**Background**

A film crew works at places where there is no level ground to land on: quays, woodland, building sites. It needs a ring-frame camera multirotor, a small electric aircraft flown by radio, with an action camera on board. One person launches it from the hand and catches it again.

**Goals**

- Carry the crew's camera: 130 g in its housing, body 56 mm wide and 50 mm high, about 40 mm deep over lens and door. It hangs by two 3 mm fingers on an M5 cross screw, 13 mm above the body.
- Turn the camera at least 80° to each side, and from 10° above level to straight down.
- Hover for at least 6 minutes.
- Give a total thrust of at least 1.8 times the weight, as a reserve for gusts.
- Let the crew change battery packs without tools.

**Constraints**

- Volume: 50 a year.
- Take-off mass: 2.1 kg.
- Size: within an 800 mm circle with the rotors turning, to pass a doorway, and no more than 450 mm high.
- Supply: 14.8 V lithium packs, to suit the crew's chargers. If any one battery lead fails open in the air, the aircraft must still be able to hover and land.
- Radio: control at 2.4 GHz, live picture at 5.8 GHz.
- Handling: the hand hold lies underneath, at least 100 mm below the blades. A main stop switch can be reached from below the rotors. No loose leads outside.
- Environment: outdoors in dry weather, with dust and grass. The camera must be shielded from both.

## Design

**What the brief fixes**

The worst loads are full thrust on the frame, the camera held out behind its tilt axis as it looks down, and the peak current. I size the lift for 2.4 kg, because I expect the mass to come out above the 2.1 kg asked. The weight is then 23.5 N, or 5.9 N per rotor with four.

**Rotors and ring**

1. **Four fixed rotors.** Three would need one that leans for yaw, and the blades pass so close over the rim that a tip would strike after about 8°. Six fit an 800 mm circle, but two more stations add about 0.3 kg. Four yaw by the torque difference between the diagonals, with no hinge.

2. **A 450 mm rim with 238 mm propellers.** The swept circle is 2 × (225 + 119) = 688 mm. The tips clear the barrel by 225 − 119 − 84 = 22 mm.

3. **Direct-drive motors.** At 0.0154 N m/A, the 20 A limit gives 0.31 N m. At 6,700 rpm that is 216 W, which by momentum theory at 60% efficiency lifts about 12 N. Hover takes 0.14 N m against 0.21 N m continuous.

4. **Bowed struts and two collars.** Straight arms across the middle at rim height would cut through the capsule and the equipment in it. Instead, two struts rise to an upper collar and two drop to a lower one, 157 mm apart, and the capsule stays free inside. All are 14 × 1 mm tube in 6063-T6. Half of one rotor's thrust, 6.1 N, acts 225 × sin 45° = 159 mm to one side of a strut: 1.0 N m. At the 10 mm wire hole the section modulus falls from 124 to about 50 mm³, so the bending stress is about 20 MPa.

5. **Split mounts join the rim.** The four rim arcs end inside the mounts, which clamp them with two 3 mm dowels each. The frame is thus two welded halves that slide onto the capsule from above and below.

**Capsule and catching**

6. **A barrel with a dome at each end.** The barrel is 168 mm ASA tube with a 1.5 mm wall. The lower dome is both window and hand hold; its edge lies about 110 mm below the blades. Legs would add mass and stand in the picture.

7. **Domes on a bayonet.** Screws would need a tool at every pack change. Three studs pass under ramps in a 10° turn and click over a 0.4 mm crest, with a sponge seal as the spring.

**Camera movement**

8. **Geared servos for pan and tilt.** The camera's own fingers hang it 38 mm below the tilt axis, so looking down needs 0.130 × 9.81 × 0.038 = 0.05 N m all the time. A direct-drive gimbal motor would have to hold that by current. The servos are rated at 0.10 N m and peak at 0.30. A 6801 bearing takes the weight off the pan servo, and an acetal bush carries the far end of the tilt axis.

9. **Soft mounting.** Four dampers of 2 N/mm under about 0.28 kg give 27 Hz, well below the rotors' 76 to 112 Hz. Two slack ties catch the gimbal if a damper tears.

**Power and control**

10. **Two 1.8 Ah packs, one each side of the boards.** One large pack would need the middle, and its lead would be a single point of failure. The peak is 4 × 20 A plus about 1 A, so each 60 A plug carries about 40 A. Each pack has its own switch bank, worked by the button on the barrel. The shunts lie behind the point where the packs join, so each pack still needs its own.

11. **The flight controller on its own isolated deck.** About 27 g on four isolators of 5.4 N/mm rings at √(21,600 / 0.027) / 2π = 142 Hz upright. Sideways, at 0.6 N/mm each, it is 47 Hz. Both lie outside the rotors' range, but upright the isolators magnify its shaking instead of damping it. The hood and positioning puck stand on the mid deck, so they don't load the isolators.

12. **Leads inside the tubes.** Each lower strut feeds two stations through a rubber sleeve. Each upper strut carries one antenna lead. Wire ducts keep the motor leads against the barrel wall.

**How the pieces are made**

- Rim arcs and half collars: rolled or bent tube, drilled. Struts: bent and notched. All are TIG-welded in a jig and coated.
- End rings, mounts, propellers, trays, hood, wire ducts, antenna saddles and the gimbal's housing, fork, arm and hub: sintered PA12. At 50 aircraft a year this needs no moulds and allows hooks, cradles and blades in one piece. Bearing and bush seats are finished by cutting.
- Domes: vacuum-formed polycarbonate, with draft and large corner radii.
- Barrel: ASA tube, sawn, drilled and notched.
- Decks and gimbal plate: 1.5 mm phenolic laminate, routed.
- Power board and flight controller: FR4, reflow-soldered; the XT sockets' pins are soldered by hand.
- Spinners, pan spindle, antenna studs, tilt pin and idler bush: turned.
- Motor plates, seals and pads: laser-cut.
- Bought: motors, speed controllers, servos, packs, radios, puck, bearings, dampers, isolators and connectors.

**Assembly and service**

1. Weld and coat the half frames. Bond the end rings into the barrel, slide the frames on and screw them from inside.
2. Draw the leads through the tubes. Fit the ducts and antenna feet.
3. Wire each motor to its speed controller on the bench, plug the drive into the rim and clamp the mount.
4. Build decks, boards and gimbal as one stack, push it in from below and screw it to the upper ring.
5. Connect the leads at the capsule's mouth, then fit packs, domes, propellers and spinners.

For a pack change, release the button, turn off the upper dome, then undo the plug and strap. A drive comes off whole.

**Check against the brief**

Changes named below are still missing from the model that follows: the smaller packs, the thinner walls, each pack's shunt and current limit, and any stiffening of the frame, cut in the ducts, dome lock or motor mesh. All hold up its release.

- Camera and its mount: met, 130 g and 56 × 50 × 39 mm, on two 3 mm fingers and an M5 pin 13 mm above the body.
- Camera travel: met in steady flight, 90° each way in pan, and 15° up to 90° down. Near straight down, the housing's latch passes the wire ducts by about 2 mm, which hard swaying can use up: the sway has to be worked out before release, and the ducts cut back if it reaches them.
- Hover: to be tested; 3.6 Ah × 0.8 / 24 A gives about 7 minutes.
- Thrust: to be tested; about 2.1 times the weight.
- Packs without tools: met, the dome turns with 2.3 N m at most, and plug and strap undo by hand.
- Volume of 50 a year: met, with no injection moulds.
- Mass: missed, at an estimated 2.4 kg against 2.1. The packs take 0.39 kg and the tube frame 0.34 kg; they buy flight time and stiffness, but 0.3 kg must still go. At 2.1 kg it hovers on about 20 A, so two 1.5 Ah packs still last about 7 minutes and save about 0.06 kg. They have to wait for the thinner walls: at 2.4 kg, 3.0 Ah × 0.8 / 24 A gives only 6 minutes, with no reserve. Capsule, decks, mounts and, as far as the speed sweep allows, the frame must lose over a quarter of their 0.9 kg by thinner walls; whether they can has to be worked out, and it costs stiffness.
- Size: met, 688 mm across and 406 mm high.
- 14.8 V supply: met, both packs are 4S.
- One pack's lead lost: to be tested. Hover current is within one plug's 60 A, but full throttle is not, so the pilot must land gently. The power board must measure each pack's current, since voltage doesn't show the loss while both switch banks are on, and the flight controller must hold either pack to 55 A; neither is in the model yet. With both packs on, each carries about 40 A at most, so the limit wouldn't act. With one, it would leave about 1.6 times the weight, which is less thrust for gusts.
- Radio: met, with one whip for each band.
- Hand hold: met for distance, about 110 mm. But the seal keeps the studs behind their crests with only 20 N, less than the weight, so a twisting catch may free the dome: work this out before release, and add a lock if it can.
- Stop switch: met, about 80 mm below the blades.
- No loose leads: met, all run inside capsule, tubes and mounts.
- Dust and grass: met for the camera; the motors are open for cooling, so their wear in dust and grass is still to be tested, and mesh fitted if they suffer.

Other weak spots: I expect frame resonances at about 80 to 110 Hz, inside the rotors' range, so the first machine needs a speed sweep. This must be done before anyone launches it by hand, with the thinner walls in place and the machine tied down by soft cords, which leave the frame as free as in flight. If the shaking could crack the welds, the frame must be stiffened and swept again. Near full speed the isolators, with some flexing of the decks, magnify upright shaking about 3 times, which the gyro's filter must remove. The sintered propellers need balancing by hand, and drawing leads through the tubes is slow.

design.py (build123d, millimetres) builds the pieces and their assembly, and ends with product, the parts list, where each made piece names the folder of its shop programs. Its other words: bodies: what moves as one, the first standing still; joins: how the copies of a body hold; joints: a tree, each at 0 in the pose drawn; cables: drawn only; order: each copy with the way it comes from, and how far; show: about six seconds of the product at work; yearly: how many are made in a year; spec: the ratings, loads, sizes and flows of such a product; drives: what moves each axis; tools: tool points with their payload; balances: it walks, flies, swims or balances. Part 1 of 3:

FILE: design.py
"""Ring-frame camera multirotor: four rotors on a tube rim round a capsule with two clear domes.

The camera looks along +x. The rotor stations stand 90 degrees apart, midway between the four struts.
"""
import functools
import math

from build123d import *


# ---- Tube frame
RIM_R, RIM_Z = 225, 186
TUBE_D, TUBE_WALL = 14, 1
COLLAR_R = 91.2
UPPER_RISE, LOWER_DROP = 69, 88
UPPER_Z, LOWER_Z = RIM_Z + UPPER_RISE, RIM_Z - LOWER_DROP
STRUT_BEND_R, STRUT_SHORT, NOTCH_D = 60, 3, 14.2
STATIONS = (-45, 45, 135, 225)
UPPER_STRUTS, LOWER_STRUTS = (0, 180), (90, 270)
ARC_HALF, DOWEL_ANGLE = 38.5, 36  # the rim's ends lie inside the mounts
DOWEL_D, DOWEL_L, DOWEL_HOLE = 3, 20, 3.1  # the mounts clamp the dowels with the tube
RIM_WIRE_HOLE, COLLAR_WIRE_HOLE = 10, 9
COLLAR_SCREW_ANGLE, RIVET_NUT_D, RIVET_NUT_HEAD, RIVET_NUT_L = 45, 5, 0.4, 7.5
SLEEVE_D, SLEEVE_BORE, GROMMET_L = 8.5, 7.6, 20
LINER_BORE, LINER_L, LINER_FLANGE = 10.4, 5, 1
BULLET_ANGLE, BULLET_L = 29.5, 20  # the stations' connectors lie in the rim, behind the dowels
BULLETS = {"red": (2.05, 0.4, 4.2), "black": (-2.05, 0.4, 4.2), "white": (0, 3.3, 3.2)}  # out from the tube's axis, under it, diameter
ANTENNA_R, ANTENNA_HOLE, ANTENNA_BASE, ANTENNA_TOP = 160, 5.2, 17, 151
STUD_D, STUD_FLATS, STUD_TIP, STUD_SEAT, STUD_TOP, STUD_THREAD_L = 5, 8, -14, 8, 15, 9  # heights over the strut's axis
STUD_SLOT_W, STUD_SLOT_TOP, JACK_TAIL_D, JACK_TAIL_L, JACK_BORE = 2, 5.5, 3.2, 6, 3.3
SADDLE_D, SADDLE_Z0, SADDLE_Z1 = 12, 4.6, 10.5
COAX_D, COAX_BEND, COAX_R, COAX_ANGLE, MMCX_D, MMCX_BORE, MMCX_L, MMCX_PLUG_L = 1.8, 5.5, 74, 20, 4, 2.4, 10, 8  # standard MMCX joint

# ---- Motor mounts: x outward, y along the rim, z = 0 in the rim's plane
MOUNT_ROWS = ((0, 28, 9, 3.2), (7, 27.2, 9, 3.2), (14, 24.6, 9, 3.2), (21, 20.4, 8.9, 3.1), (28, 16, 8.8, 2.9),
              (35, 12.7, 8.6, 2.6), (42, 10.4, 8.4, 2.3), (49, 9, 8.3, 2.1), (56, 8.3, 8.2, 2))  # along the rim, half width, half height, fullness
MOUNT_BORE, MOUNT_FLARE = 38, 1.5
CLAMP_GAP = 0.3  # the halves stand apart, so that their screws squeeze the tube, and meet before they yield
CLAMP_X, CLAMP_Y, CLAMP_INSET, CLAMP_SEAT = 10.5, 28.5, 1.8, 3.5  # the inserts keep a full wall to the dowels' grooves
EAR_X, EAR_Y, EAR_W, EAR_SEAT = 14.5, 18, 6, 5.5
WASHER_D, WASHER_T = 6, 0.5  # captive on the mounts' screws, which take 0.15 N m and so put 14 MPa on the nylon
PLATE_T, PLATE_TOP, PLATE_D = 3, -3, 37.4
WELL_W, WELL_END, WELL_START = 11, 24.5, 15  # way for the leads
ESC_W, ESC_L, ESC_H, ESC_Z = 23, 34, 6, -14.2
SINK_W, SINK_L, SINK_T = 21, 29, 1.5
CRADLE_W, CRADLE_BAND, CRADLE_NOSE_W, CRADLE_END, CRADLE_H, CRADLE_SLOPE = 26.4, 19.5, 21, 26, 8.6, 5
PAD_D, PAD_T = 17, 3.2  # squeezed to 2.2

# ---- Motor and rotor: z = 0 on the motor's base
MOTOR_D, MOTOR_H, MOTOR_TOP_D = 34, 20, 26
MOTOR_CROSS = ((9.5, 45), (8, 135), (9.5, 225), (8, 315))  # M3 on the standard 16 x 19 cross
MOTOR_BEARINGS = (1.6, 11)  # two 4 x 9 x 4
AIR_FROM, AIR_TO, AIR_W = 8.5, 15, 8  # four cooling openings through the motor's base and its plate
DRIVE_PIN_D, DRIVE_PIN_HOLE, DRIVE_PIN_DEPTH, DRIVE_PIN_R = 2.5, 2.6, 3.5, {"CCW": 6, "CW": 9}  # a propeller seats only on a bell of its own hand
SHAFT_D, SHAFT_TOP = 5, 41  # standard M5 propeller seat
HUB_D, HUB_H, HUB_BORE = 28, 14, SHAFT_D + 0.02
BLADES, BLADE_PITCH, BLADE_ROOT_ANGLE, BLADE_PHASE, BLADE_EDGE = 6, 170, 38, 15, 0.8
BLADE_ROWS = ((11, 10.5, 4.6), (25, 12, 3.8), (40, 17, 3), (55, 21.5, 2.5), (70, 23.5, 2.1), (85, 22.5, 1.8),
              (98, 19.5, 1.5), (109, 14.5, 1.3), (116, 9.5, 1.1), (119, 4.5, 1))  # radius, chord, thickness
SPINNER_D, SPINNER_H, SPINNER_FLANK_R, SPINNER_NOSE_R = 19, 25, 16, 7
SPINNER_THREAD, SPINNER_DRILLED, TOMMY_D, TOMMY_Z = 8.5, 12.5, 3, 11
COIL_D, COIL_DRILL, COIL_POINT, COIL_L, COIL_SUNK = 6, 5.2, 1.56, 7.5, 0.4  # standard M5 wire thread insert, DIN 8140

# ---- Capsule; in an end ring z = 0 is the collar's plane and +z points to the dome
CAPSULE_R, CAPSULE_H, BARREL_WALL = 84, 318, 1.5
BAND, BAND_R, BAND_PAD_R, KEY_ANGLE, KEY_D = 5.5, 83.4, 83.7, 150, 4  # a collar bears on four pads; a key clocks each ring in the barrel
BARREL_L = UPPER_Z - LOWER_Z - 2 * BAND
SEAL_T, SEAL_SQUEEZE, SEAL_R = 3, 0.8, 83.8
DOME_R, DOME_EDGE = 83.4, BAND + SEAL_T - SEAL_SQUEEZE
DOME_WALL, UPPER_CORNER, LOWER_CORNER = 1.3, 50, 60
DOME_DRAFT = 1.5
UPPER_DOME_H, LOWER_DOME_H = CAPSULE_H - UPPER_Z - DOME_EDGE, LOWER_Z - DOME_EDGE
DOME_SCREWS, DOME_SCREW_UP, DOME_HOLE, DOME_STUD_D, DOME_STUD_L = (15, 135, 255), 6, 2.7, 4.5, 4  # the bayonet's studs stay on the dome
DOME_WASHER_R, DOME_WASHER_T, DOME_SCREW_R, BOND_GAP = 83.2, 0.5, 83.6, 0.25
RING_BORE_R, RING_BOSS_R, RING_SPIGOT, RING_LIP_R, RING_LIP = 81, 80, 14, 81.6, 10
HOOK_R, HOOK_TOP, HOOK_BACK, HOOK_FRONT = 78, 20, 5.5, 6.5  # back and front in degrees from the seated stud
HOOK_CREST, HOOK_MOUTH, DOME_TURN = 0.4, 1.7, 10  # the stud passes a crest, behind which the seal's spring keeps it
LUG_T, LUG_W = 5, 10
BUTTON_ANGLE, BUTTON_Z, BUTTON_L = 180, 125, 11  # at the back, reached from under the rim and 78 below the blades
VENT_ANGLE, VENT_Z, PANEL_HOLE = 155, 229, 8.2
DUCT_R, DUCT_W, DUCT_WALL, DUCT_Z0, DUCT_Z1 = 69.5, 14, 1, 91, 212

# ---- Decks and what they carry
DECK_R, DECK_T = 76, 1.5
PILLAR_R, PILLAR_ANGLES, UPPER_PILLAR, LOWER_PILLAR = 70, (45, 135, 225, 315), 25, 60
MID_DECK_Z = UPPER_Z - RING_SPIGOT - UPPER_PILLAR - DECK_T
BATTERY_DECK_Z = MID_DECK_Z - LOWER_PILLAR - DECK_T
BOBBIN_D, BOBBIN_WAIST, BOBBIN_H, BOBBIN_STUD = 8, 3.2, 10, 6  # they carry the flight controller and its deck alone, clear of the attitude loop and of the rotors' speeds
DAMPER_SQUARE, DAMPER_D, DAMPER_H, DAMPER_HOLE, DAMPER_BORE, DAMPER_HEAD = 56, 11.6, 8, 6.5, 4, 3  # four of 2 N/mm put the gimbal at 27 Hz; the rotors turn at 76 to 112
TIE_W, TIE_T, TIE_SLACK, SWAY = 2.5, 1, 2, 2.5
GIMBAL_PLATE_Z = BATTERY_DECK_Z - DAMPER_H - DECK_T
PACK_X, PACK_T, PACK_W, PACK_H = 55, 28, 34, 105
TRAY_T, TRAY_W, TRAY_CORNER, TRAY_WALL, TRAY_PLAY = 32, 39, 2, 1.2, 0.3  # takes a pack of up to 31 x 37 with its strap
TRAY_H, TRAY_MOUTH, TRAY_FLARE = LOWER_PILLAR + DECK_T, 4, 3
TRAY_EAR_X, TRAY_EAR_Y, FOAM_T, TRAY_LINER_W, TRAY_LINER_T = -21, 10, 3, 20, 2
PACK_Z = BATTERY_DECK_Z + DECK_T + TRAY_WALL + FOAM_T
STRAP_W, STRAP_T, STRAP_Y, STRAP_SLOT = 12, 1, 18, 3
RADIO_Y, RADIO_L, RADIO_W, RADIO_H = 48, 36, 22, 8
COOLER_H, COOLER_FINS = 25, 5  # 11 K/W in still air: the video transmitter's 2.4 W lift it 23 K over the capsule's air
GIMBAL_LEAD_AT, MID_LEAD_X, MID_LEAD_Y, FLIGHT_LEAD_R, LEAD_HOLE = (0, 30), 44, 31, 29, 9
BOARD_T, SPACER_H, POST_H = 1.6, 5, 12
POWER_W, POWER_L, POWER_CORNER, POWER_SQUARE = 72, 132, 12, 45  # standard 45 mm board pattern
CONTROLLER_W, CONTROLLER_CORNER, CONTROLLER_SQUARE = 46, 9, 30.5  # standard 30.5 mm board pattern
POWER_Z = MID_DECK_Z + DECK_T + SPACER_H
FLIGHT_DECK_Z = POWER_Z + BOARD_T + POST_H + BOBBIN_H
CONTROLLER_Z = FLIGHT_DECK_Z + DECK_T + SPACER_H
FLIGHT_DECK_R, DECK_NUT_HOLE = 39, 4.2
XT60_AT, XT60_TURNS, XT60_PITCH, XT60_HOLE, XT60_H = ((24, 53), (-24, 53)), (180, 0), 7.2, 4.5, 20  # a finger fits on each broad side; both plus pins lie inward
XT30_AT, XT30_PITCH, XT30_HOLE, XT30_H = ((7.5, -54), (7.5, 54), (-7.5, 54), (-7.5, -54)), 5, 2.7, 14
JST_HEADERS = {"GH": (1.25, 4.5, 4.25, 4.2), "ZE": (1.5, 6, 5.8, 7)}  # standard latching JST series: pitch, length beyond the pins, width, height
JST_MATED_H = {"GH": 7, "ZE": 10}
POWER_PLUGS = {"motor 1": ("GH", 2, 15, -61.3, 180), "motor 2": ("GH", 2, 15, 61.3, 0), "motor 3": ("GH", 2, -15, 61.3, 0), "motor 4": ("GH", 2, -15, -61.3, 180),
               "video": ("ZE", 2, -30, 31, 0), "pan": ("GH", 3, -27, -44, 0), "tilt": ("GH", 3, -27, -35, 0), "button": ("ZE", 3, -25, -54, 0),
               "link": ("GH", 10, 0, -29, 0)}  # series, ways, x, y, turn; only plugs of one pin-out are alike
CONTROLLER_PLUGS = {"link": ("GH", 10, 0, -19, 0), "puck": ("GH", 6, 0, 19, 180), "receiver": ("GH", 4, 19, 0, 90), "camera sensor": ("GH", 5, -19, -5, 270)}

# ---- Hood and positioning puck
HOOD_GAP = 2  # the flight deck moves freely under the hood's rim
HOOD_Z, HOOD_WALL, HOOD_HOLE = FLIGHT_DECK_Z + DECK_T + HOOD_GAP, 1.2, 12  # the hole passes the plug of the puck
HOOD_ROWS = ((38, 0), (36, 7), (30, 19), (21, 31), (11, 42))  # radius, height
HOOD_PILLAR_R, HOOD_SEAT_Z = 58, MID_DECK_Z + DECK_T + UPPER_PILLAR  # four pillars on the mid deck carry the hood
HOOD_LEG_W, HOOD_KNEE_R, HOOD_SHIN_R = 6, FLIGHT_DECK_R + 3, FLIGHT_DECK_R + 7
HOOD_FOOT_D, HOOD_FOOT_T, HOOD_SOCKET_D, HOOD_SOCKET_H = 10, 3, 6.9, 1.5
PUCK_D, PUCK_H = 48, 13

# ---- Gimbal; a servo's origin is the top of its gear cap, with the case along +x
SERVO_L, SERVO_W, SERVO_H, SERVO_OFFSET, SERVO_LUG_Z, SERVO_LUG_T = 23, 12, 24, 5.5, 6, 2
SERVO_HOLES = (SERVO_OFFSET - 14, SERVO_OFFSET + 14)  # standard micro servo, lug holes 28 apart
SPLINE_D, SPLINE_TOP, HORN_D, HORN_W, HORN_T, HORN_TOP, HORN_HOLE_R = 4.8, 3, 7, 4.5, 2, 4, 8  # standard micro servo spline and horn
PAN_SERVO_Z = GIMBAL_PLATE_Z + DECK_T - SERVO_LUG_Z
PAN_BEARING_Z, PAN_BORE, PAN_OUTER, PAN_WIDTH = 128, 12, 21, 5  # bearing 6801
HOUSING_D, HOUSING_LIP, HOUSING_EAR_Y, HOUSING_SEAT = 30, 1.5, 19, PAN_OUTER + 0.03  # the seat leaves room for epoxy
SPINDLE_FLANGE_D, SPINDLE_STEP_D, SPINDLE_STEP, SPINDLE_TOP, SPINDLE_SEAT = 20, 14.5, 0.5, 9.5, 2
TENON_D, TENON_FLATS, TENON_L, JOURNAL_SHORT, SPINDLE_BORE = 10, 7.5, 4, 0.2, 7.1
SLOT_W, SLOT_DEPTH = HORN_W - 0.06, 3  # the nylon horn is tight in the spindle's slot, so pan has no play, and lies so deep that the spline has end room in it
JOURNAL_D, TENON_SHORT = PAN_BORE - 0.01, 0.4  # a slip fit, which the spindle's screw clamps
PRINT_PLAY = 0.2  # in the gimbal's sintered slots and sockets
FORK_D, FORK_T = 26, 8
KNUCKLE_X, KNUCKLE_Z = -2, 110
FINGER_R, FINGER_T, FINGER_Y, FINGERS_W = 7.5, 3, 3.05, 15.6  # standard action-camera fingers on an M5 screw
NUT_SEAT_Y = -9
THUMB_NECK = 21  # the knob turns clear of the tilt servo's upper screw
TILT_X, TILT_Z, TILT_SERVO_Y = 3, 83, 17
TILT_HUB_R, TILT_HUB_Y0, TILT_HUB_Y1, TILT_INSERT_Y = 10.5, -8.2, 14.5, 10.5
HORN_Y, PIN_SEAT_Y = TILT_SERVO_Y - HORN_TOP, -FINGER_Y - FINGER_T / 2
CHEEK_Y0, CHEEK_Y1, CHEEK_W, SERVO_CHEEK_T = -15, -10, 17.4, 5
BUSH_BORE, BUSH_SEAT, BUSH_D, BUSH_FLANGE_D, BUSH_FLANGE_T = 8, 10, 10.06, 12.5, 1.5
PIN_HEAD_D, PIN_HEAD_L, PIN_JOURNAL_D, PIN_JOURNAL_L, PIN_SHANK_L, PIN_THREAD_L = 12, 8, 7.9, 11, 15, 7
PIN_KEY, PIN_KEY_DEPTH, PIN_DRILLED = 4, 3.5, 4.5  # socket for a standard 4 mm hexagon key
CAMERA_W, CAMERA_H, CAMERA_DROP, CAMERA_FRONT, CAMERA_BACK, DOOR_T = 56, 50, 13, 10, -13, 5
LENS_D, LENS_L, LENS_Y, LENS_Z = 35, 11, 14, -38

UP = (Align.CENTER, Align.CENTER, Align.MIN)
DOWN = (Align.CENTER, Align.CENTER, Align.MAX)
CUT = Mode.SUBTRACT


def polar(radius, angle, z=0):
    return Vector(radius * math.cos(math.radians(angle)), radius * math.sin(math.radians(angle)), z)


def corners(x, y):
    return [(x, y), (-x, y), (-x, -y), (x, -y)]


def radial(radius, angle, z=0):
    """A place on a circle about z whose own z points outward."""
    return Rot(0, 0, angle) * Pos(radius, 0, z) * Rot(0, 90, 0)


def across(y):
    """A sketch plane at y with x and z as its axes; it extrudes toward -y."""
    return Plane.XZ.offset(-y)


CLAMP_SCREWS = [(x - CLAMP_INSET, y) for x, y in corners(CLAMP_X, CLAMP_Y)]
EARS = corners(EAR_X, EAR_Y)
MOTOR_SCREWS = [tuple(polar(r, a))[:2] for r, a in MOTOR_CROSS]
PILLARS = [tuple(polar(PILLAR_R, a))[:2] for a in PILLAR_ANGLES]
DAMPERS = corners(DAMPER_SQUARE / 2, DAMPER_SQUARE / 2)
POSTS = corners(POWER_SQUARE / 2, POWER_SQUARE / 2)
CONTROLLER_SCREWS = corners(CONTROLLER_SQUARE / 2, CONTROLLER_SQUARE / 2)
HOOD_PILLARS = [tuple(polar(HOOD_PILLAR_R, a))[:2] for a in PILLAR_ANGLES]
MID_LEADS = corners(MID_LEAD_X, MID_LEAD_Y)
TRAY_SCREWS = corners(PACK_X + TRAY_EAR_X, TRAY_EAR_Y)
PANEL_SPOTS = [(BUTTON_ANGLE, BUTTON_Z), (VENT_ANGLE, VENT_Z)]
COLLAR_SCREWS = [a + side * COLLAR_SCREW_ANGLE for a in (0, 180) for side in (1, -1)]


# ======== Tube frame ========

def tube_arc(radius, half_angle):
    """Frame tube rolled about z, its middle on +x."""
    with BuildPart() as arc:
        with BuildSketch(Plane.XZ.rotated((0, 0, -half_angle))):
            with Locations((radius, 0)):
                Circle(TUBE_D / 2)
                Circle(TUBE_D / 2 - TUBE_WALL, mode=CUT)
        revolve(axis=Axis.Z, revolution_arc=2 * half_angle)
    return arc.part


def make_rim_arc():
    """A quarter of the rim: a wire hole under the strut, a dowel hole at each end."""
    with BuildPart() as arc:
        add(tube_arc(RIM_R, ARC_HALF))
        with Locations((RIM_R, 0, 0)):
            Cylinder(RIM_WIRE_HOLE / 2, TUBE_D, align=UP, mode=CUT)
        with Locations(radial(RIM_R, DOWEL_ANGLE), radial(RIM_R, -DOWEL_ANGLE)):
            Cylinder(DOWEL_HOLE / 2, 2 * TUBE_D, mode=CUT)
    return arc.part


def make_half_collar():
    """Two halves are welded into a collar, as the rolls can't close so small a hoop"""
    with BuildPart() as half:
        add(tube_arc(COLLAR_R, 90))
        with Locations(radial(COLLAR_R, 0)):
            Cylinder(COLLAR_WIRE_HOLE / 2, 2 * TUBE_D, mode=CUT)
        with Locations(radial(COLLAR_R, COLLAR_SCREW_ANGLE), radial(COLLAR_R, -COLLAR_SCREW_ANGLE)):
            Cylinder(RIVET_NUT_D / 2, TUBE_D, align=DOWN, mode=CUT)
    return half.part


def strut(rise):
    """Up from the rim, round a bend and in to the collar; both ends are notched."""
    with BuildPart() as bow:
        with BuildLine(Plane.XZ):
            FilletPolyline((RIM_R, STRUT_SHORT), (RIM_R, rise), (COLLAR_R + STRUT_SHORT, rise), radius=STRUT_BEND_R)
        with BuildSketch(Plane.XY.offset(STRUT_SHORT)):
            with Locations((RIM_R, 0)):
                Circle(TUBE_D / 2)
                Circle(TUBE_D / 2 - TUBE_WALL, mode=CUT)
        sweep()
        with Locations((RIM_R, 0, 0), (COLLAR_R, 0, rise)):
            Cylinder(NOTCH_D / 2, 2 * TUBE_D, rotation=(90, 0, 0), mode=CUT)
    return bow.part


def make_upper_strut():
    with BuildPart() as bow:
        add(strut(UPPER_RISE))
        with Locations((ANTENNA_R, 0, UPPER_RISE)):
            Cylinder(ANTENNA_HOLE / 2, 2 * TUBE_D, mode=CUT)
    return bow.part


def make_lower_strut():
    return strut(LOWER_DROP)


def make_lead_sleeve():
    """Lines a lower strut from the end ring to the rim, so that the motor leads touch no metal edge"""
    end = TUBE_D / 2 - TUBE_WALL - 3
    with BuildPart() as liner:
        with BuildLine(Plane.XZ):
            FilletPolyline((RIM_R, end), (RIM_R, LOWER_DROP), (RING_BOSS_R - 1, LOWER_DROP), radius=STRUT_BEND_R)
        with BuildSketch(Plane.XY.offset(end)):
            with Locations((RIM_R, 0)):
                Circle(SLEEVE_D / 2)
                Circle(SLEEVE_BORE / 2, mode=CUT)
        sweep()
    return liner.part


def make_rim_liner():
    """A bush whose flange covers the rim's sawn end, at z = 0, from the leads that pass it"""
    with BuildPart() as liner:
        Cylinder(TUBE_D / 2 - TUBE_WALL, LINER_L, align=UP)
        Cylinder(TUBE_D / 2 - 0.2, LINER_FLANGE, align=DOWN)
        Cylinder(LINER_BORE / 2, 2 * LINER_L, mode=CUT)
    return liner.part


def make_station_connector():
    """Plus, minus and throttle, each a mated pair in its sleeve; y runs along the rim"""
    with BuildPart() as bundle:
        for out, sink, diameter in BULLETS.values():
            with Locations((out, 0, -sink)):
                Cylinder(diameter / 2, BULLET_L, rotation=(90, 0, 0))
    return bundle.part


def make_rivet_nut():
    """z = 0 under its thin head; the fold behind the tube's wall is left out"""
    with BuildPart() as nut:
        Cylinder(3, RIVET_NUT_HEAD, align=DOWN)
        Cylinder(RIVET_NUT_D / 2, RIVET_NUT_L, align=UP)
        Cylinder(1.5, RIVET_NUT_L, align=UP, mode=CUT)
        Cylinder(1.9, 6, mode=CUT)
    return nut.part


# ======== Rotor stations ========

def on_rim(angle):
    """The radial plane that lies this angle along the rim from a mount's middle."""
    return Plane(origin=polar(RIM_R, angle) - Vector(RIM_R, 0), x_dir=polar(1, angle), z_dir=polar(1, angle - 90))


def mount_section(along, half_width, half_height, fullness, side):
    turns = [math.radians(a) for a in (8, 25, 45, 68)]
    flank = [(half_width, CLAMP_GAP / 2)] + [(half_width * math.cos(t) ** (2 / fullness), half_height * math.sin(t) ** (2 / fullness)) for t in turns]
    points = [(x, side * z) for x, z in [*flank, (0, half_height), *[(-x, z) for x, z in reversed(flank)]]]
    with BuildSketch(on_rim(math.degrees(along / RIM_R))) as section:
        with BuildLine():
            Spline(*points, tangents=((0, side), (0, -side)), tangent_scalars=(1, 1))
            Line(points[-1], points[0])
        make_face()
    return section.sketch


@functools.cache
def mount_half(side):
    """A ring round the motor that flows into two sleeves, with the seats for the rim's ends and their dowels."""
    rows = [(-s, *rest) for s, *rest in MOUNT_ROWS[:0:-1]] + list(MOUNT_ROWS)
    sections = [mount_section(*row, side) for row in rows]
    high, bore = MOUNT_ROWS[0][2], MOUNT_BORE / 2
    with BuildPart() as half:
        loft(sections)
        with BuildSketch(Plane.XZ):
            with BuildLine():
                Polyline((bore, side * (high - MOUNT_FLARE - 0.5)), (bore, 0), (0, 0), (0, side * (high + 0.5)), (bore + MOUNT_FLARE + 1, side * (high + 0.5)))
                TangentArc((bore, side * (high - MOUNT_FLARE - 0.5)), (bore + MOUNT_FLARE + 1, side * (high + 0.5)), tangent=(0, side))
            make_face()
        revolve(axis=Axis.Z, mode=CUT)
        for way in (1, -1):
            with BuildSketch(on_rim(way * (45 - ARC_HALF - math.degrees((LINER_FLANGE + 1) / RIM_R)))):
                Circle(TUBE_D / 2)
            revolve(axis=Axis((-RIM_R, 0, 0), (0, 0, way)), revolution_arc=12, mode=CUT)
            with Locations(on_rim(way * (45 - DOWEL_ANGLE)).location):
                Cylinder(DOWEL_D / 2, DOWEL_L + 0.4, rotation=(0, 90, 0), mode=CUT)
    return half.part


def ears(width):
    with BuildSketch() as arms:
        for x, y in EARS[:2]:
            SlotCenterPoint((0, 0), (x, y), width)
    return arms.sketch


def make_mount_top():
    """Thrust presses the motor plate against the four bosses, and goes by the clamp screws and the lower half into the rim."""
    half = mount_half(1)
    with BuildPart() as top:
        add(half)
        with BuildSketch(Plane.XY.offset(PLATE_TOP)):
            with Locations(*EARS):
                Circle(EAR_W / 2 - 0.2)
        extrude(amount=1 - PLATE_TOP)
        for places, seat in ((EARS, EAR_SEAT), (CLAMP_SCREWS, CLAMP_SEAT)):
            with Locations(*[(x, y, seat) for x, y in places]):
                Cylinder(WASHER_D / 2 + 0.2, 6, align=UP, mode=CUT)
                Cylinder(1.45, 12, align=DOWN, mode=CUT)
    return top.part


def make_mount_bottom():
    """Two cradles, each a band with a narrower nose over the leads, carry the speed controller's ends and leave its heat sink in the open."""
    half, pockets = mount_half(-1), ears(EAR_W + 0.6)
    with BuildPart() as band:
        with Locations((0, 0, ESC_Z - SINK_T)):
            Box(CRADLE_W, 2 * CRADLE_BAND, CRADLE_H, align=UP)
        fillet([e for e in band.edges() if e.center().Z < -7.5], 1)
    with BuildPart() as cradles:
        with BuildSketch(Plane.YZ) as side:
            with Locations((0, ESC_Z - SINK_T)):
                Rectangle(2 * CRADLE_END, CRADLE_H, align=(Align.CENTER, Align.MIN))
            chamfer(side.vertices().group_by(Axis.Y)[0], CRADLE_SLOPE)
        extrude(amount=CRADLE_NOSE_W / 2, both=True)
        fillet([e for e in cradles.edges() if e.center().Z < -7.5], 1)
        add(band.part)
        Box(2 * CRADLE_W, SINK_L + 0.4, 40, mode=CUT)
    with BuildPart() as bottom:
        add(half)
        add(cradles.part)
        with BuildSketch(Plane.XY.offset(ESC_Z)):
            RectangleRounded(ESC_W + 0.4, ESC_L + 0.4, 1)
        extrude(amount=-ESC_Z, mode=CUT)
        with BuildSketch(Plane.YZ) as well:
            Rectangle(2 * WELL_END, -ESC_Z, align=(Align.CENTER, Align.MAX))
            chamfer(well.vertices().group_by(Axis.Y)[0], CRADLE_SLOPE - 0.5)
        extrude(amount=WELL_W / 2, both=True, mode=CUT)
        extrude(pockets, amount=PLATE_TOP - PLATE_T - CLAMP_GAP - 0.2, dir=(0, 0, 1), mode=CUT)
        with Locations(*CLAMP_SCREWS):
            Cylinder(1.75, 5.2, align=DOWN, mode=CUT)
    return bottom.part


def make_motor_plate():
    """Open under each of the motor's cooling openings."""
    arms = ears(EAR_W)
    with BuildPart() as plate:
        with BuildSketch():
            Circle(PLATE_D / 2)
            add(arms)
            with GridLocations(0, 2 * (WELL_START + 5), 1, 2):
                RectangleRounded(WELL_W, 10, 1.5, mode=CUT)
            Circle(4, mode=CUT)
            with PolarLocations(AIR_FROM, 2):
                RectangleRounded(AIR_TO + 1 - AIR_FROM, AIR_W, 2, align=(Align.MIN, Align.CENTER), mode=CUT)
            with PolarLocations(AIR_FROM, 2, start_angle=90):
                RectangleRounded(WELL_START + 3 - AIR_FROM, AIR_W, 2, align=(Align.MIN, Align.CENTER), mode=CUT)
            with Locations(*MOTOR_SCREWS):
                Circle(1.7, mode=CUT)
            with Locations(*EARS):
                Circle(1.25, mode=CUT)  # M2.5
        extrude(amount=PLATE_T)
    return plate.part


def make_controller_pad():
    """Sticks the speed controller under the motor plate and presses it into its cradles; the motor's air passes round it"""
    with BuildPart() as pad:
        with BuildSketch():
            Circle(PAD_D / 2)
            with Locations(*MOTOR_SCREWS):
                Circle(3.1, mode=CUT)
        extrude(amount=PAD_T)
    return pad.part


def blade_section(radius, chord, thickness):
    """A cambered aerofoil with a blunt trailing edge, set at the pitch angle."""
    angle = min(math.degrees(math.atan(BLADE_PITCH / (2 * math.pi * radius))), BLADE_ROOT_ANGLE)
    stations = ((1, 0), (0.75, 0.55), (0.5, 0.9), (0.27, 1), (0.09, 0.65))  # share of the chord, share of the thickness

    def skin(share, full, side):
        return chord * (0.5 - share), 0.16 * chord * (share * (1 - share) - 0.15) + side * (BLADE_EDGE + full * (thickness - BLADE_EDGE)) / 2

    points = [skin(*s, 1) for s in stations] + [skin(0, 0, 0)] + [skin(*s, -1) for s in reversed(stations)]
    with BuildSketch(Plane.YZ.rotated((angle, 0, 0)).offset(radius)) as section:
        with BuildLine():
            Spline(*points)
            Line(points[-1], points[0])
        make_face()
    return section.sketch


@functools.cache
def bladed_hub():
    sections = [blade_section(*row) for row in BLADE_ROWS]
    with BuildPart() as blade:
        loft(sections)
    with BuildPart() as hub:
        Cylinder(HUB_D / 2, HUB_H, align=UP)
        fillet(hub.edges().filter_by(GeomType.CIRCLE), 1)
        with Locations((0, 0, HUB_H / 2)), PolarLocations(0, BLADES):
            add(blade.part)
        Cylinder(HUB_BORE / 2, HUB_H, align=UP, mode=CUT)
        Cone(HUB_BORE / 2 + 0.5, HUB_BORE / 2, 0.5, align=UP, mode=CUT)
    return hub.part


def propeller(blades, hand):
    with BuildPart() as rotor:
        add(blades)
        with PolarLocations(DRIVE_PIN_R[hand], 2):
            Cylinder(DRIVE_PIN_HOLE / 2, DRIVE_PIN_DEPTH, align=UP, mode=CUT)
    return rotor.part


def make_propeller_ccw():
    return propeller(bladed_hub(), "CCW")


def make_propeller_cw():
    return propeller(mirror(bladed_hub(), about=Plane.XZ), "CW")


def spinner_arcs():
    """Where the flank's arc begins and where the nose's takes over: (radius, height) each."""
    inward, apart = SPINNER_FLANK_R - SPINNER_D / 2, SPINNER_FLANK_R - SPINNER_NOSE_R
    rise = math.sqrt(apart**2 - inward**2)
    start = SPINNER_H - SPINNER_NOSE_R - rise
    return (SPINNER_D / 2, start), (SPINNER_NOSE_R * inward / apart, start + SPINNER_FLANK_R * rise / apart)


def make_spinner():
    """The propeller's nut; the gripping coils of its wire insert lock it on the shaft."""
    flank, nose = spinner_arcs()
    with BuildPart() as spinner:
        with BuildSketch(Plane.XZ):
            with BuildLine():
                Polyline((0, SPINNER_H), (0, SPINNER_DRILLED + COIL_POINT), (COIL_DRILL / 2, SPINNER_DRILLED), (COIL_DRILL / 2, SPINNER_THREAD), (COIL_D / 2, SPINNER_THREAD),
                         (COIL_D / 2, 0), (SPINNER_D / 2 - 0.4, 0), (SPINNER_D / 2, 0.4), flank)
                RadiusArc(flank, nose, -SPINNER_FLANK_R)
                RadiusArc(nose, (0, SPINNER_H), -SPINNER_NOSE_R)
            make_face()
        revolve(axis=Axis.Z)
        with Locations((0, 0, TOMMY_Z)):
            Cylinder(TOMMY_D / 2, SPINNER_D + 2, rotation=(0, 90, 0), mode=CUT)
    return spinner.part


def make_motor_base():
    with BuildPart() as base:
        Cylinder(MOTOR_D / 2 - 0.5, 3.6, align=UP)
        Cylinder(5.5, MOTOR_BEARINGS[1] + 4, align=UP)
        Cylinder(3.5, MOTOR_H, align=UP, mode=CUT)
        Cylinder(4.5, MOTOR_BEARINGS[0] + 4, align=UP, mode=CUT)
        with Locations((0, 0, MOTOR_BEARINGS[1])):
            Cylinder(4.5, 4, align=UP, mode=CUT)
        with Locations(*MOTOR_SCREWS):
            Cylinder(1.5, 3.6, align=UP, mode=CUT)
        with BuildSketch(), PolarLocations(AIR_FROM, 4):
            RectangleRounded(AIR_TO - AIR_FROM, AIR_W, 2, align=(Align.MIN, Align.CENTER))
        extrude(amount=3.6, mode=CUT)
    return base.part


def make_motor_stator():
    """Twelve wound teeth"""
    with BuildPart() as stator:
        with BuildSketch(Plane.XY.offset(6)):
            Circle(14)
            Circle(13, mode=CUT)
            with PolarLocations(13.5, 12, start_angle=15):
                Rectangle(3, 1.4, mode=CUT)
            Circle(7.2)
            Circle(5.5, mode=CUT)
        extrude(amount=8)
        with Locations((0, 0, 10)), PolarLocations(10.1, 12):
            Box(6.4, 3.2, 10.6)
    return stator.part


def make_motor_bearing():
    with BuildPart() as bearing:
        Cylinder(4.5, 4, align=UP)
        Cylinder(2, 4, align=UP, mode=CUT)
    return bearing.part


def motor_bell(hand):
    """The bell with its fourteen magnets, shaft, circlip and two drive pins; the air leaves by six slots in its shoulder, outside the propeller's hub."""
    r = MOTOR_D / 2
    with BuildPart() as bell:
        with BuildSketch(Plane.XZ):
            Polygon((0, 0.3), (1.98, 0.3), (1.98, 0.9), (2.8, 0.9), (2.8, 1.55), (1.98, 1.55), (1.98, 15.05), (2.8, 15.05), (4, 17.5), (12, 17.5), (r - 1.2, 14.5),
                    (r - 1.2, 4.4), (r, 4.4), (r, 15), (MOTOR_TOP_D / 2, MOTOR_H), (SHAFT_D / 2, MOTOR_H), (SHAFT_D / 2, SHAFT_TOP - 0.5), (SHAFT_D / 2 - 0.5, SHAFT_TOP), (0, SHAFT_TOP), align=None)
        revolve(axis=Axis.Z)
        with Locations((0, 0, 10)), PolarLocations(15.15, 14):
            Box(1.7, 5, 8)
        with BuildSketch(Plane.XY.offset(14.4)):
            for angle in range(30, 360, 60):
                SlotArc(Edge.make_circle(14.5, start_angle=angle - 18, end_angle=angle + 18), 2.4)
        extrude(amount=6, mode=CUT)
        with Locations((0, 0, MOTOR_H)), PolarLocations(DRIVE_PIN_R[hand], 2):
            Cylinder(DRIVE_PIN_D / 2, 3, align=UP)
    return bell.part


def block(length, width, height, corner):
    with BuildPart() as body:
        with BuildSketch():
            RectangleRounded(length, width, corner)
        extrude(amount=height)
    return body.part


def make_speed_controller():
    return block(ESC_W, ESC_L, ESC_H, 1.5)


def make_controller_heat_sink():
    return block(SINK_W, SINK_L, SINK_T, 0.5)


# ======== Capsule ========

def dome_radius(height):
    """The inside of a dome's skirt at this height over its edge."""
    return DOME_R - DOME_WALL - height * math.tan(math.radians(DOME_DRAFT))


def dome_body(height, corner, inset=0, skirt=0):
    """The solid under a dome's outside, or under a face that lies inset within it."""
    lean, radius = math.tan(math.radians(DOME_DRAFT)), DOME_R - inset
    with BuildPart() as body:
        with BuildSketch(Plane.XZ) as profile:
            Polygon((0, -skirt), (radius + skirt * lean, -skirt), (radius - (height - inset) * lean, height - inset), (0, height - inset), align=None)
            fillet(profile.vertices().group_by(Axis.Y)[-1].sort_by(Axis.X)[-1], corner - inset)
        revolve(axis=Axis.Z)
    return body.part


def dome(height, corner):
    outside, inside = dome_body(height, corner), dome_body(height, corner, DOME_WALL)
    with BuildPart() as shell:
        add(outside)
        add(inside, mode=CUT)
        with Locations(*[radial(DOME_R, a, DOME_SCREW_UP) for a in DOME_SCREWS]):
            Cylinder(DOME_HOLE / 2, 8, mode=CUT)
    return shell.part


def make_upper_dome():
    return dome(UPPER_DOME_H, UPPER_CORNER)


def make_lower_dome():
    return dome(LOWER_DOME_H, LOWER_CORNER)


def make_barrel():
    with BuildPart() as barrel:
        Cylinder(CAPSULE_R, BARREL_L, align=UP)
        Cylinder(CAPSULE_R - BARREL_WALL, BARREL_L, align=UP, mode=CUT)
        with Locations(*[radial(CAPSULE_R, a, z - LOWER_Z - BAND) for a, z in PANEL_SPOTS]):
            Cylinder(PANEL_HOLE / 2, 8, mode=CUT)
        with Locations(*[radial(CAPSULE_R, KEY_ANGLE, z) for z in (0, BARREL_L)]):
            Cylinder(KEY_D / 2, 8, mode=CUT)
    return barrel.part


def bayonet_hook():
    """Takes a dome's stud, seated on +x: the dome is turned clockwise, and a ramp draws it down on its seal"""
    top, back, outside = DOME_EDGE + DOME_SCREW_UP + DOME_STUD_D / 2, -DOME_STUD_D / 2 - 0.2, RING_LIP_R - 0.1
    mouth = outside * math.tan(math.radians(HOOK_FRONT))
    with BuildPart() as hook:
        with BuildSketch(Plane.XZ.rotated((0, 0, -HOOK_BACK))):
            Polygon((outside, BAND - 1.5), (outside, HOOK_TOP - 1.5), (outside - 1, HOOK_TOP), (HOOK_R, HOOK_TOP), (HOOK_R, DOME_EDGE), (RING_BORE_R, BAND - 1.5), align=None)
        revolve(axis=Axis.Z, revolution_arc=HOOK_BACK + HOOK_FRONT)
        with BuildSketch(Plane.YZ.offset(HOOK_R - 2)):
            Polygon((back, RING_LIP), (mouth, RING_LIP), (mouth, top + HOOK_MOUTH), (2.6, top - HOOK_CREST), (1.8, top - HOOK_CREST), (0.4, top), (back + 1, top), (back, top - 1), align=None)
        extrude(amount=8, mode=CUT)
    return hook.part


def end_ring(wire_angles, dome_angles, key_angle):
    """A band under the collar, a keyed spigot into the barrel, and a shoulder, a lip and three bayonet hooks for the dome"""
    spigot, hook = CAPSULE_R - BARREL_WALL - BOND_GAP, bayonet_hook()
    with BuildPart() as ring:
        with BuildSketch(Plane.XZ):
            Polygon((RING_BORE_R, -RING_SPIGOT), (spigot - 0.5, -RING_SPIGOT), (spigot, 1 - RING_SPIGOT), (spigot, -BAND), (BAND_R, -BAND), (BAND_R, BAND - 1), (BAND_R - 0.4, BAND),
                    (RING_LIP_R, BAND), (RING_LIP_R, RING_LIP - 1), (RING_LIP_R - 0.6, RING_LIP), (RING_BOSS_R, RING_LIP), (RING_BOSS_R, BAND), (RING_BORE_R, BAND - 1.3), align=None)
        revolve(axis=Axis.Z)
        with Locations(*[Rot(0, 0, a) for a in dome_angles]):
            add(hook)
        for angle in COLLAR_SCREWS:
            with BuildSketch(Plane.XZ.rotated((0, 0, angle - 3))):
                Polygon((spigot, -BAND), (BAND_PAD_R, -BAND), (BAND_PAD_R, BAND - 2.5), (BAND_R - 0.1, BAND - 1.2), (spigot, BAND - 1.2), align=None)
            revolve(axis=Axis.Z, revolution_arc=6)
        with Locations(radial(BAND_R - 0.1, key_angle, -BAND)):
            Cylinder(KEY_D / 2 - 0.05, 1.5, align=DOWN)
        with Locations(*[radial(RING_BOSS_R, a) for a in COLLAR_SCREWS]):
            Cylinder(3.7, 2, align=UP)
            Cylinder(1.8, 10, mode=CUT)
        with Locations(*[radial(RING_BOSS_R, a) for a in wire_angles]):
            Cylinder(5.3, 2, align=UP)
            Cylinder(5.7, 2, align=DOWN, mode=CUT)
            Cylinder(SLEEVE_D / 2 + 0.1, 10, mode=CUT)
    return ring.part


def make_upper_ring():
    """Its four lugs carry the deck stack, and two eyes hold the antennas' sockets within a finger's reach"""
    plain = end_ring(UPPER_STRUTS, DOME_SCREWS, KEY_ANGLE)
    reach = RING_BORE_R + 0.5 - PILLAR_R
    with BuildPart() as ring:
        add(plain)
        with BuildSketch(Plane.XY.offset(-RING_SPIGOT)):
            with PolarLocations(PILLAR_R, 4, start_angle=PILLAR_ANGLES[0]):
                Circle(LUG_W / 2)
                Rectangle(reach, LUG_W, align=(Align.MIN, Align.CENTER))
                Circle(1.7, mode=CUT)
        extrude(amount=LUG_T)
        for angle in UPPER_STRUTS:
            with BuildSketch(Plane.XZ.rotated((0, 0, angle + COAX_ANGLE))), Locations((COAX_R, 0)):
                Circle(MMCX_D / 2 + 1.5)
                Rectangle(RING_BORE_R + 0.5 - COAX_R, MMCX_D + 1, align=(Align.MIN, Align.CENTER))
                Circle(MMCX_D / 2 + 0.1, mode=CUT)
            extrude(amount=LUG_T / 2, both=True)
    return ring.part


def make_lower_ring():
    """It is fitted upside down, so its angles run the other way."""
    return end_ring(LOWER_STRUTS, [-a for a in DOME_SCREWS], -KEY_ANGLE)


def make_wire_duct():
    """Keeps the motor leads against the wall and out of the camera's way; a lead is changed through the hole that faces the strut"""
    wall_r, band_z = CAPSULE_R - BARREL_WALL - 0.1, LOWER_Z + RING_SPIGOT + 0.5 - DUCT_Z0
    with BuildPart() as duct:
        with BuildSketch():
            with Locations((DUCT_R, 0)):
                RectangleRounded(20, DUCT_W, 3, align=(Align.MIN, Align.CENTER))
            with Locations((wall_r - 1.8, 0)):
                Rectangle(3, DUCT_W + 10, align=(Align.MIN, Align.CENTER))
            Circle(wall_r, mode=Mode.INTERSECT)
        extrude(amount=DUCT_Z1 - DUCT_Z0)
        with BuildSketch(Plane.XY.offset(DUCT_WALL)):
            with Locations((DUCT_R + DUCT_WALL, 0)):
                RectangleRounded(20, DUCT_W - 2 * DUCT_WALL, 2, align=(Align.MIN, Align.CENTER))
        extrude(amount=DUCT_Z1 - DUCT_Z0, mode=CUT)
        with Locations((RING_BOSS_R - 1.4, 0, 0)):
            Box(10, 2 * DUCT_W, band_z, align=(Align.MIN, Align.CENTER, Align.MIN), mode=CUT)
        with Locations(radial(DUCT_R, 0, LOWER_Z - DUCT_Z0)):
            Cylinder(SLEEVE_BORE / 2, 4 * DUCT_WALL, mode=CUT)
    return duct.part


def make_dome_seal():
    """Soft sponge, 15 kPa at a quarter: the dome's edge presses it with 20 N, turns on it with 2.3 N m at most and lifts off it freely"""
    with BuildPart() as seal:
        with BuildSketch():
            Circle(SEAL_R)
            Circle(RING_LIP_R, mode=CUT)
        extrude(amount=SEAL_T)
    return seal.part


def make_grommet():
    """Reaches through the end ring and both walls of the collar"""
    with BuildPart() as grommet:
        Cylinder(SLEEVE_D / 2, GROMMET_L, align=UP)
        Cylinder(5.4, 1.2, align=DOWN)
        Cylinder(3.5, 2 * GROMMET_L, mode=CUT)
    return grommet.part


def make_deck_grommet():
    with BuildPart() as grommet:
        Cylinder(LEAD_HOLE / 2, DECK_T, align=UP)
        with Locations((0, 0, -1), (0, 0, DECK_T)):
            Cylinder(LEAD_HOLE / 2 + 1, 1, align=UP)
        Cylinder(3.3, 10, mode=CUT)
    return grommet.part


def make_arming_button():
    with BuildPart() as button:
        Cylinder(5.5, 1.5, align=UP)
        Cylinder(3, 3, align=UP)
        Cylinder(4, BUTTON_L, align=DOWN)  # M8 x 1
    return button.part


def make_vent():
    """Gives the barometer the outside pressure; the mesh across its bore is left out"""
    with BuildPart() as vent:
        with BuildSketch():
            RegularPolygon(5.5, 6, major_radius=False)
        extrude(amount=2)
        Cylinder(5, 4, align=UP)
        Cylinder(4, 7, align=DOWN)  # M8 x 1
        Cylinder(2, 14, mode=CUT)
    return vent.part


def make_antenna_stud():
    """Carries an SMA jack above the strut, whose axis is at z = 0. The jack's lead comes down the bore, lies in the slot while the stud goes in, and leaves it toward -x."""
    with BuildPart() as stud:
        with BuildSketch(Plane.XY.offset(STUD_SEAT)):
            RegularPolygon(STUD_FLATS / 2, 6, major_radius=False)
        extrude(amount=STUD_TOP - STUD_SEAT)
        with Locations((0, 0, STUD_TIP)):
            Cylinder(STUD_D / 2, STUD_SEAT - STUD_TIP, align=UP)  # M5
        chamfer(stud.edges().sort_by(Axis.Z)[0], 0.6)
        with Locations((0, 0, STUD_TOP)):
            Cylinder(JACK_BORE / 2, JACK_TAIL_L, align=DOWN, mode=CUT)
            Cylinder(STUD_SLOT_W / 2, STUD_TOP - STUD_SLOT_TOP + STUD_SLOT_W, align=DOWN, mode=CUT)
        with BuildSketch(Plane.YZ.offset(STUD_SLOT_W / 2)), Locations((0, STUD_SLOT_TOP - STUD_SEAT + STUD_TIP)):
            SlotOverall(2 * (STUD_SEAT - STUD_TIP), STUD_SLOT_W, rotation=90)
        extrude(amount=-STUD_D, mode=CUT)
    return stud.part


def make_antenna_saddle():
    """Sits astride the strut and holds the stud's hexagon, so that screwing on a whip can't wind up the lead"""
    with BuildPart() as saddle:
        with Locations((0, 0, SADDLE_Z0)):
            Cylinder(SADDLE_D / 2, SADDLE_Z1 - SADDLE_Z0, align=UP)
        chamfer(saddle.edges().sort_by(Axis.Z)[-1], 0.4)
        Cylinder(TUBE_D / 2, 2 * SADDLE_D, rotation=(0, 90, 0), mode=CUT)
        Cylinder(ANTENNA_HOLE / 2, SADDLE_Z1, align=UP, mode=CUT)
        with BuildSketch(Plane.XY.offset(STUD_SEAT)):
            RegularPolygon((STUD_FLATS + PRINT_PLAY) / 2, 6, major_radius=False)
        extrude(amount=SADDLE_Z1 - STUD_SEAT, mode=CUT)
    return saddle.part


def make_antenna_jack():
    """z = 0 under its hexagon; the lead leaves its tail along the axis."""
    with BuildPart() as jack:
        with BuildSketch():
            RegularPolygon(STUD_FLATS / 2, 6, major_radius=False)
        extrude(amount=ANTENNA_BASE - STUD_TOP)
        Cylinder(3.175, ANTENNA_BASE - STUD_TOP + 5, align=UP)  # SMA, 1/4-36
        Cylinder(JACK_TAIL_D / 2, JACK_TAIL_L, align=DOWN)
    return jack.part


def make_coax_socket():
    """z = 0 in its middle; the plug enters from +z"""
    with BuildPart() as socket:
        Cylinder(MMCX_D / 2, MMCX_L)
        with Locations((0, 0, MMCX_L / 2)):
            Cylinder(MMCX_BORE / 2, 3, align=DOWN, mode=CUT)
    return socket.part


def make_coax_plug():
    with BuildPart() as plug:
        Cylinder(MMCX_D / 2, MMCX_PLUG_L, align=UP)
        Cylinder((MMCX_BORE + 0.012) / 2, 2.8, align=DOWN)
    return plug.part


def make_antenna_nut():
    with BuildPart() as nut:
        Cylinder(3.9, 15, align=UP)
        fillet(nut.edges().sort_by(Axis.Z)[-1], 3.4)
        with BuildSketch():
            RegularPolygon(4, 6, major_radius=False)
        extrude(amount=9)
        Cylinder(2.5, 9, align=UP, mode=CUT)
    return nut.part


def make_whip():
    length = ANTENNA_TOP - ANTENNA_BASE
    with BuildPart() as whip:
        with BuildSketch(Plane.XZ):
            Polygon((3.175, 0), (4, 0), (4, 7), (2.9, 10), (2, 55), (1.8, length - 12), (2.2, length - 11), (2.2, length - 1), (1.2, length), (0, length), (0, 6), (3.175, 6), align=None)
        revolve(axis=Axis.Z)
    return whip.part

# ======== Decks, supply and boards ========

def deck_outline(play=1):
    """A disc with a notch for each wire duct."""
    with BuildSketch() as outline:
        Circle(DECK_R)
        with GridLocations(0, 2 * (DUCT_R - play + 10), 1, 2):
            RectangleRounded(DUCT_W + 2 * play, 20, 3, mode=CUT)
    return outline.sketch


def make_mid_deck():
    """The battery trays slide into its two notches from the side."""
    outline = deck_outline()
    with BuildPart() as deck:
        with BuildSketch():
            add(outline)
            with PolarLocations(PACK_X - TRAY_T / 2 - TRAY_WALL - TRAY_PLAY, 2):
                RectangleRounded(2 * TRAY_T, TRAY_W + 2 * (TRAY_WALL + TRAY_PLAY), 3, align=(Align.MIN, Align.CENTER), mode=CUT)
            with GridLocations(0, 46, 1, 3):
                RectangleRounded(32, 34, 8, mode=CUT)
            with Locations(*MID_LEADS):
                Circle(LEAD_HOLE / 2, mode=CUT)
            with Locations(*PILLARS, *POSTS):
                Circle(1.7, mode=CUT)
            with Locations(*HOOD_PILLARS):
                Circle(DECK_NUT_HOLE / 2, mode=CUT)
        extrude(amount=DECK_T)
    return deck.part


def make_battery_deck():
    outline = deck_outline()
    with BuildPart() as deck:
        with BuildSketch():
            add(outline)
            with Locations((-SERVO_OFFSET, 0)):
                RectangleRounded(SERVO_L + 17, SERVO_W + 8, 4, mode=CUT)
            with Locations(*corners(PACK_X, STRAP_Y)):
                SlotOverall(STRAP_W + 4, STRAP_SLOT, mode=CUT)
            with Locations(GIMBAL_LEAD_AT):
                Circle(LEAD_HOLE / 2, mode=CUT)
            with Locations(*DAMPERS):
                Circle(DAMPER_HOLE / 2, mode=CUT)
            with Locations(*PILLARS, *TRAY_SCREWS):
                Circle(1.7, mode=CUT)
        extrude(amount=DECK_T)
    return deck.part


def make_gimbal_plate():
    """The pale ceiling of the lower dome; it hangs on four dampers."""
    outline = deck_outline(SWAY)
    with BuildPart() as plate:
        with BuildSketch():
            add(outline)
            with Locations((-SERVO_OFFSET, 0)):
                RectangleRounded(SERVO_L + 0.4, SERVO_W + 0.4, 1.5, mode=CUT)
            with Locations(GIMBAL_LEAD_AT):
                Circle(LEAD_HOLE / 2, mode=CUT)
            with Locations(*[(-x, 0) for x in SERVO_HOLES]):
                Circle(1.1, mode=CUT)
            with Locations(*DAMPERS):
                Circle(DAMPER_HOLE / 2, mode=CUT)
            with Locations((0, HOUSING_EAR_Y), (0, -HOUSING_EAR_Y)):
                Circle(1.7, mode=CUT)
        extrude(amount=DECK_T)
    return plate.part


def make_flight_deck():
    with BuildPart() as deck:
        with BuildSketch():
            Circle(FLIGHT_DECK_R)
            with PolarLocations(FLIGHT_LEAD_R, 3, start_angle=180, angular_range=270):
                SlotOverall(18, 7, rotation=90, mode=CUT)
            with Locations(*POSTS):
                Circle(1.7, mode=CUT)
            with Locations(*CONTROLLER_SCREWS):
                Circle(DECK_NUT_HOLE / 2, mode=CUT)
        extrude(amount=DECK_T)
    return deck.part


def tray_body(grow, floor):
    """A chute from floor up that lies grow outside the pack's room, with a flared mouth."""
    with BuildPart() as body:
        for z, flare in ((floor, 0), (TRAY_H, 0), (TRAY_H + TRAY_MOUTH, TRAY_FLARE)):
            with BuildSketch(Plane.XY.offset(z)):
                RectangleRounded(TRAY_T + 2 * (grow + flare), TRAY_W + 2 * (grow + flare), TRAY_CORNER + grow + flare)
        loft(ruled=True)
    return body.part


def make_battery_tray():
    """Reaches up through the mid deck, guides the pack to its pad and keeps it off the deck's edge."""
    outside, room = tray_body(TRAY_WALL, 0), tray_body(0, TRAY_WALL)
    with BuildPart() as tray:
        add(outside)
        with BuildSketch():
            with Locations((TRAY_EAR_X + 2, TRAY_EAR_Y), (TRAY_EAR_X + 2, -TRAY_EAR_Y)):
                SlotCenterToCenter(4, 7)
        extrude(amount=9)
        add(room, mode=CUT)
        with GridLocations(0, 2 * STRAP_Y, 1, 2):
            Box(STRAP_W + 2, STRAP_SLOT, TRAY_WALL, align=UP, mode=CUT)
        with BuildSketch(Plane.XZ), Locations((0, TRAY_H / 2)):
            SlotOverall(TRAY_H - 12, STRAP_W + 6, rotation=90)
        extrude(amount=TRAY_W, both=True, mode=CUT)
        with Locations((TRAY_EAR_X, TRAY_EAR_Y), (TRAY_EAR_X, -TRAY_EAR_Y)):
            Cylinder(1.15, 9, align=UP, mode=CUT)
    return tray.part


def make_tray_liner():
    """Foam that fills the play beside a pack and yields as it swells; it runs up the flare, so the pack meets no edge."""
    wall, lean = TRAY_T / 2, math.atan(TRAY_FLARE / TRAY_MOUTH)
    lip = Vector(wall + TRAY_FLARE, TRAY_H + TRAY_MOUTH)
    with BuildPart() as liner:
        with BuildSketch(Plane.XZ):
            Polygon((wall, 10), (wall, TRAY_H), lip, lip + Vector(-math.cos(lean), math.sin(lean)) * TRAY_LINER_T,
                    (wall - TRAY_LINER_T, TRAY_H + TRAY_LINER_T * math.tan(lean / 2)), (wall - TRAY_LINER_T, 10), align=None)
        extrude(amount=TRAY_LINER_W / 2, both=True)
    return liner.part


def make_battery_pad():
    return block(PACK_T - 1, PACK_W - 2, FOAM_T, 3)


def make_battery():
    return block(PACK_T, PACK_W, PACK_H, 3)


def make_battery_strap():
    """A loop over the pack and under the deck; z = 0 on the deck's underside."""
    height = PACK_Z + PACK_H - BATTERY_DECK_Z
    with BuildPart() as strap:
        with BuildSketch(Plane.YZ):
            with Locations((0, height / 2)):
                RectangleRounded(PACK_W + 2 * STRAP_T, height + 2 * STRAP_T, STRAP_T)
                Rectangle(PACK_W, height, mode=CUT)
        extrude(amount=STRAP_W / 2, both=True)
    return strap.part


def make_transmitter_heat_sink():
    with BuildPart() as sink:
        Box(RADIO_L, RADIO_W, 2, align=UP)
        with GridLocations(0, (RADIO_W - 1) / (COOLER_FINS - 1), 1, COOLER_FINS):
            Box(RADIO_L, 1, COOLER_H, align=UP)
    return sink.part


def make_gimbal_damper():
    """A hollow silicone ball that buttons into two plates; z = 0 on the lower plate."""
    neck, bore, belly = DAMPER_HOLE / 2, DAMPER_BORE / 2, DAMPER_D / 2
    with BuildPart() as damper:
        with BuildSketch(Plane.XZ):
            with BuildLine():
                Polyline((neck + 0.4, 0.8), (bore, 0.8), (bore, -DAMPER_HEAD), (neck, -DAMPER_HEAD), (neck + 1.2, -DECK_T - 0.4), (neck + 1.2, -DECK_T), (neck, -DECK_T), (neck, 0), (neck + 1, 0))
                mirror(about=Plane.XZ.offset(-DAMPER_H / 2))
                ThreePointArc((neck + 1, 0), (belly, DAMPER_H / 2), (neck + 1, DAMPER_H))
                ThreePointArc((neck + 0.4, 0.8), (belly - 0.9, DAMPER_H / 2), (neck + 0.4, DAMPER_H - 0.8))
            make_face()
        revolve(axis=Axis.Z)
    return damper.part


def make_safety_tie():
    """A slack loop through two dampers, which catches the gimbal if they tear; z = 0 on the gimbal plate."""
    width, height = DAMPER_SQUARE - TIE_T, DAMPER_H + 2 * DAMPER_HEAD + TIE_SLACK
    with BuildPart() as tie:
        with BuildSketch(Plane.YZ), Locations((0, (DAMPER_H - TIE_SLACK) / 2)):
            RectangleRounded(width + 2 * TIE_T, height + 2 * TIE_T, 2 * TIE_T)
            RectangleRounded(width, height, TIE_T, mode=CUT)
        extrude(amount=TIE_W / 2, both=True)
    return tie.part


def make_power_board():
    with BuildPart() as board:
        with BuildSketch() as outline:
            Rectangle(POWER_W, POWER_L)
            fillet(outline.vertices(), POWER_CORNER)
            with Locations(*POSTS):
                Circle(1.6, mode=CUT)
            for places, pitch, hole in ((XT60_AT, XT60_PITCH, XT60_HOLE), (XT30_AT, XT30_PITCH, XT30_HOLE)):
                with Locations(*places), GridLocations(pitch, 0, 2, 1):
                    Circle(hole / 2, mode=CUT)  # standard XT60 and XT30 pins
        extrude(amount=BOARD_T)
    return board.part


def make_flight_controller():
    with BuildPart() as board:
        with BuildSketch():
            RectangleRounded(CONTROLLER_W, CONTROLLER_W, CONTROLLER_CORNER)
            with Locations(*CONTROLLER_SCREWS):
                Circle(1.6, mode=CUT)
        extrude(amount=BOARD_T)
    return board.part


def keyed(length, width):
    """The standard outline of an XT plug: two corners are cut off at the minus pole, on -x, so it goes in one way only."""
    with BuildSketch() as outline:
        Rectangle(length, width)
        chamfer(outline.vertices().group_by(Axis.X)[0], width / 4)
    return outline.sketch


def xt_socket(length, width, height, pitch, hole):
    outside, inside = keyed(length, width), keyed(length - 1.6, width - 1.6)
    with BuildPart() as socket:
        extrude(outside, amount=0.6 * height)
        extrude(Pos(0, 0, 0.25 * height) * inside, amount=height, mode=CUT)
        with GridLocations(pitch, 0, 2, 1):
            Cylinder(hole / 2 - 0.1, BOARD_T + 1.5, align=DOWN)
    return socket.part


def xt_plug(length, width, height):
    outside, inside = keyed(length, width), keyed(length - 1.56, width - 1.56)  # 0.04 tight in its socket
    with BuildPart() as plug:
        extrude(Pos(0, 0, 0.6 * height) * outside, amount=0.4 * height)
        extrude(Pos(0, 0, 0.27 * height) * inside, amount=0.4 * height)
    return plug.part


def jst_connector(series, ways):
    """A JST header with its latched plug in it."""
    pitch, ends, width, height = JST_HEADERS[series]
    length = (ways - 1) * pitch + ends
    with BuildPart() as connector:
        Box(length, width, height, align=UP)
        Box(length - 2, width - 1.25, JST_MATED_H[series], align=UP)
    return connector.part


def hood_leg():
    """Reaches along +x over the flight deck's edge and down to a foot, whose socket locates it on its pillar"""
    (rim_r, _), (root_r, root_z) = HOOD_ROWS[:2]
    seat = HOOD_SEAT_Z - HOOD_Z
    instep = seat + HOOD_FOOT_T
    with BuildPart() as leg:
        with BuildSketch(Plane.XZ):
            Polygon((rim_r - HOOD_WALL / 2, 0), (HOOD_KNEE_R, 0), (HOOD_SHIN_R, seat), (HOOD_PILLAR_R, seat), (HOOD_PILLAR_R, instep), (HOOD_PILLAR_R - HOOD_FOOT_D / 2, instep),
                    (HOOD_KNEE_R - 1, root_z), (root_r - HOOD_WALL / 2, root_z), align=None)
        extrude(amount=HOOD_LEG_W / 2, both=True)
        with Locations((HOOD_PILLAR_R, 0, seat - HOOD_SOCKET_H)):
            Cylinder(HOOD_FOOT_D / 2, HOOD_SOCKET_H + HOOD_FOOT_T, align=UP)
            Cylinder(HOOD_SOCKET_D / 2, HOOD_SOCKET_H, align=UP, mode=CUT)
            Cone(HOOD_SOCKET_D / 2 + 0.5, HOOD_SOCKET_D / 2, 0.5, align=UP, mode=CUT)
            Cylinder(1.8, HOOD_SOCKET_H + HOOD_FOOT_T, align=UP, mode=CUT)
    return leg.part


def make_hood():
    """Shields the barometer from light and draught, and lifts the compass away from the power leads. It stands on four legs, clear of the flight deck."""
    leg, (top_r, height) = hood_leg(), HOOD_ROWS[-1]
    inner = [(r - HOOD_WALL * (1 + 0.4 * z / height), min(z, height - 1.5)) for r, z in HOOD_ROWS[:-1]] + [(top_r - 0.2, height - 1.5)]
    with BuildPart() as hood:
        with BuildSketch(Plane.XZ):
            with BuildLine():
                Spline(*HOOD_ROWS)
                Polyline(HOOD_ROWS[-1], (HOOD_HOLE / 2, height), (HOOD_HOLE / 2, height - 1.5), inner[-1])
                Spline(*inner)
                Line(inner[0], HOOD_ROWS[0])
            make_face()
        revolve(axis=Axis.Z)
        with Locations(*[Rot(0, 0, a) for a in PILLAR_ANGLES]):
            add(leg)
    return hood.part


def make_positioning_puck():
    with BuildPart() as puck:
        with BuildSketch(Plane.XZ) as profile:
            Polygon((0, 0), (HOOD_ROWS[-1][0] + 2, 0), (PUCK_D / 2, PUCK_H - 5.5), (PUCK_D / 2, PUCK_H - 2.5), (PUCK_D / 2 - 8, PUCK_H), (0, PUCK_H), align=None)
            fillet(profile.vertices().group_by(Axis.X)[-1], 1.5)
        revolve(axis=Axis.Z)
    return puck.part
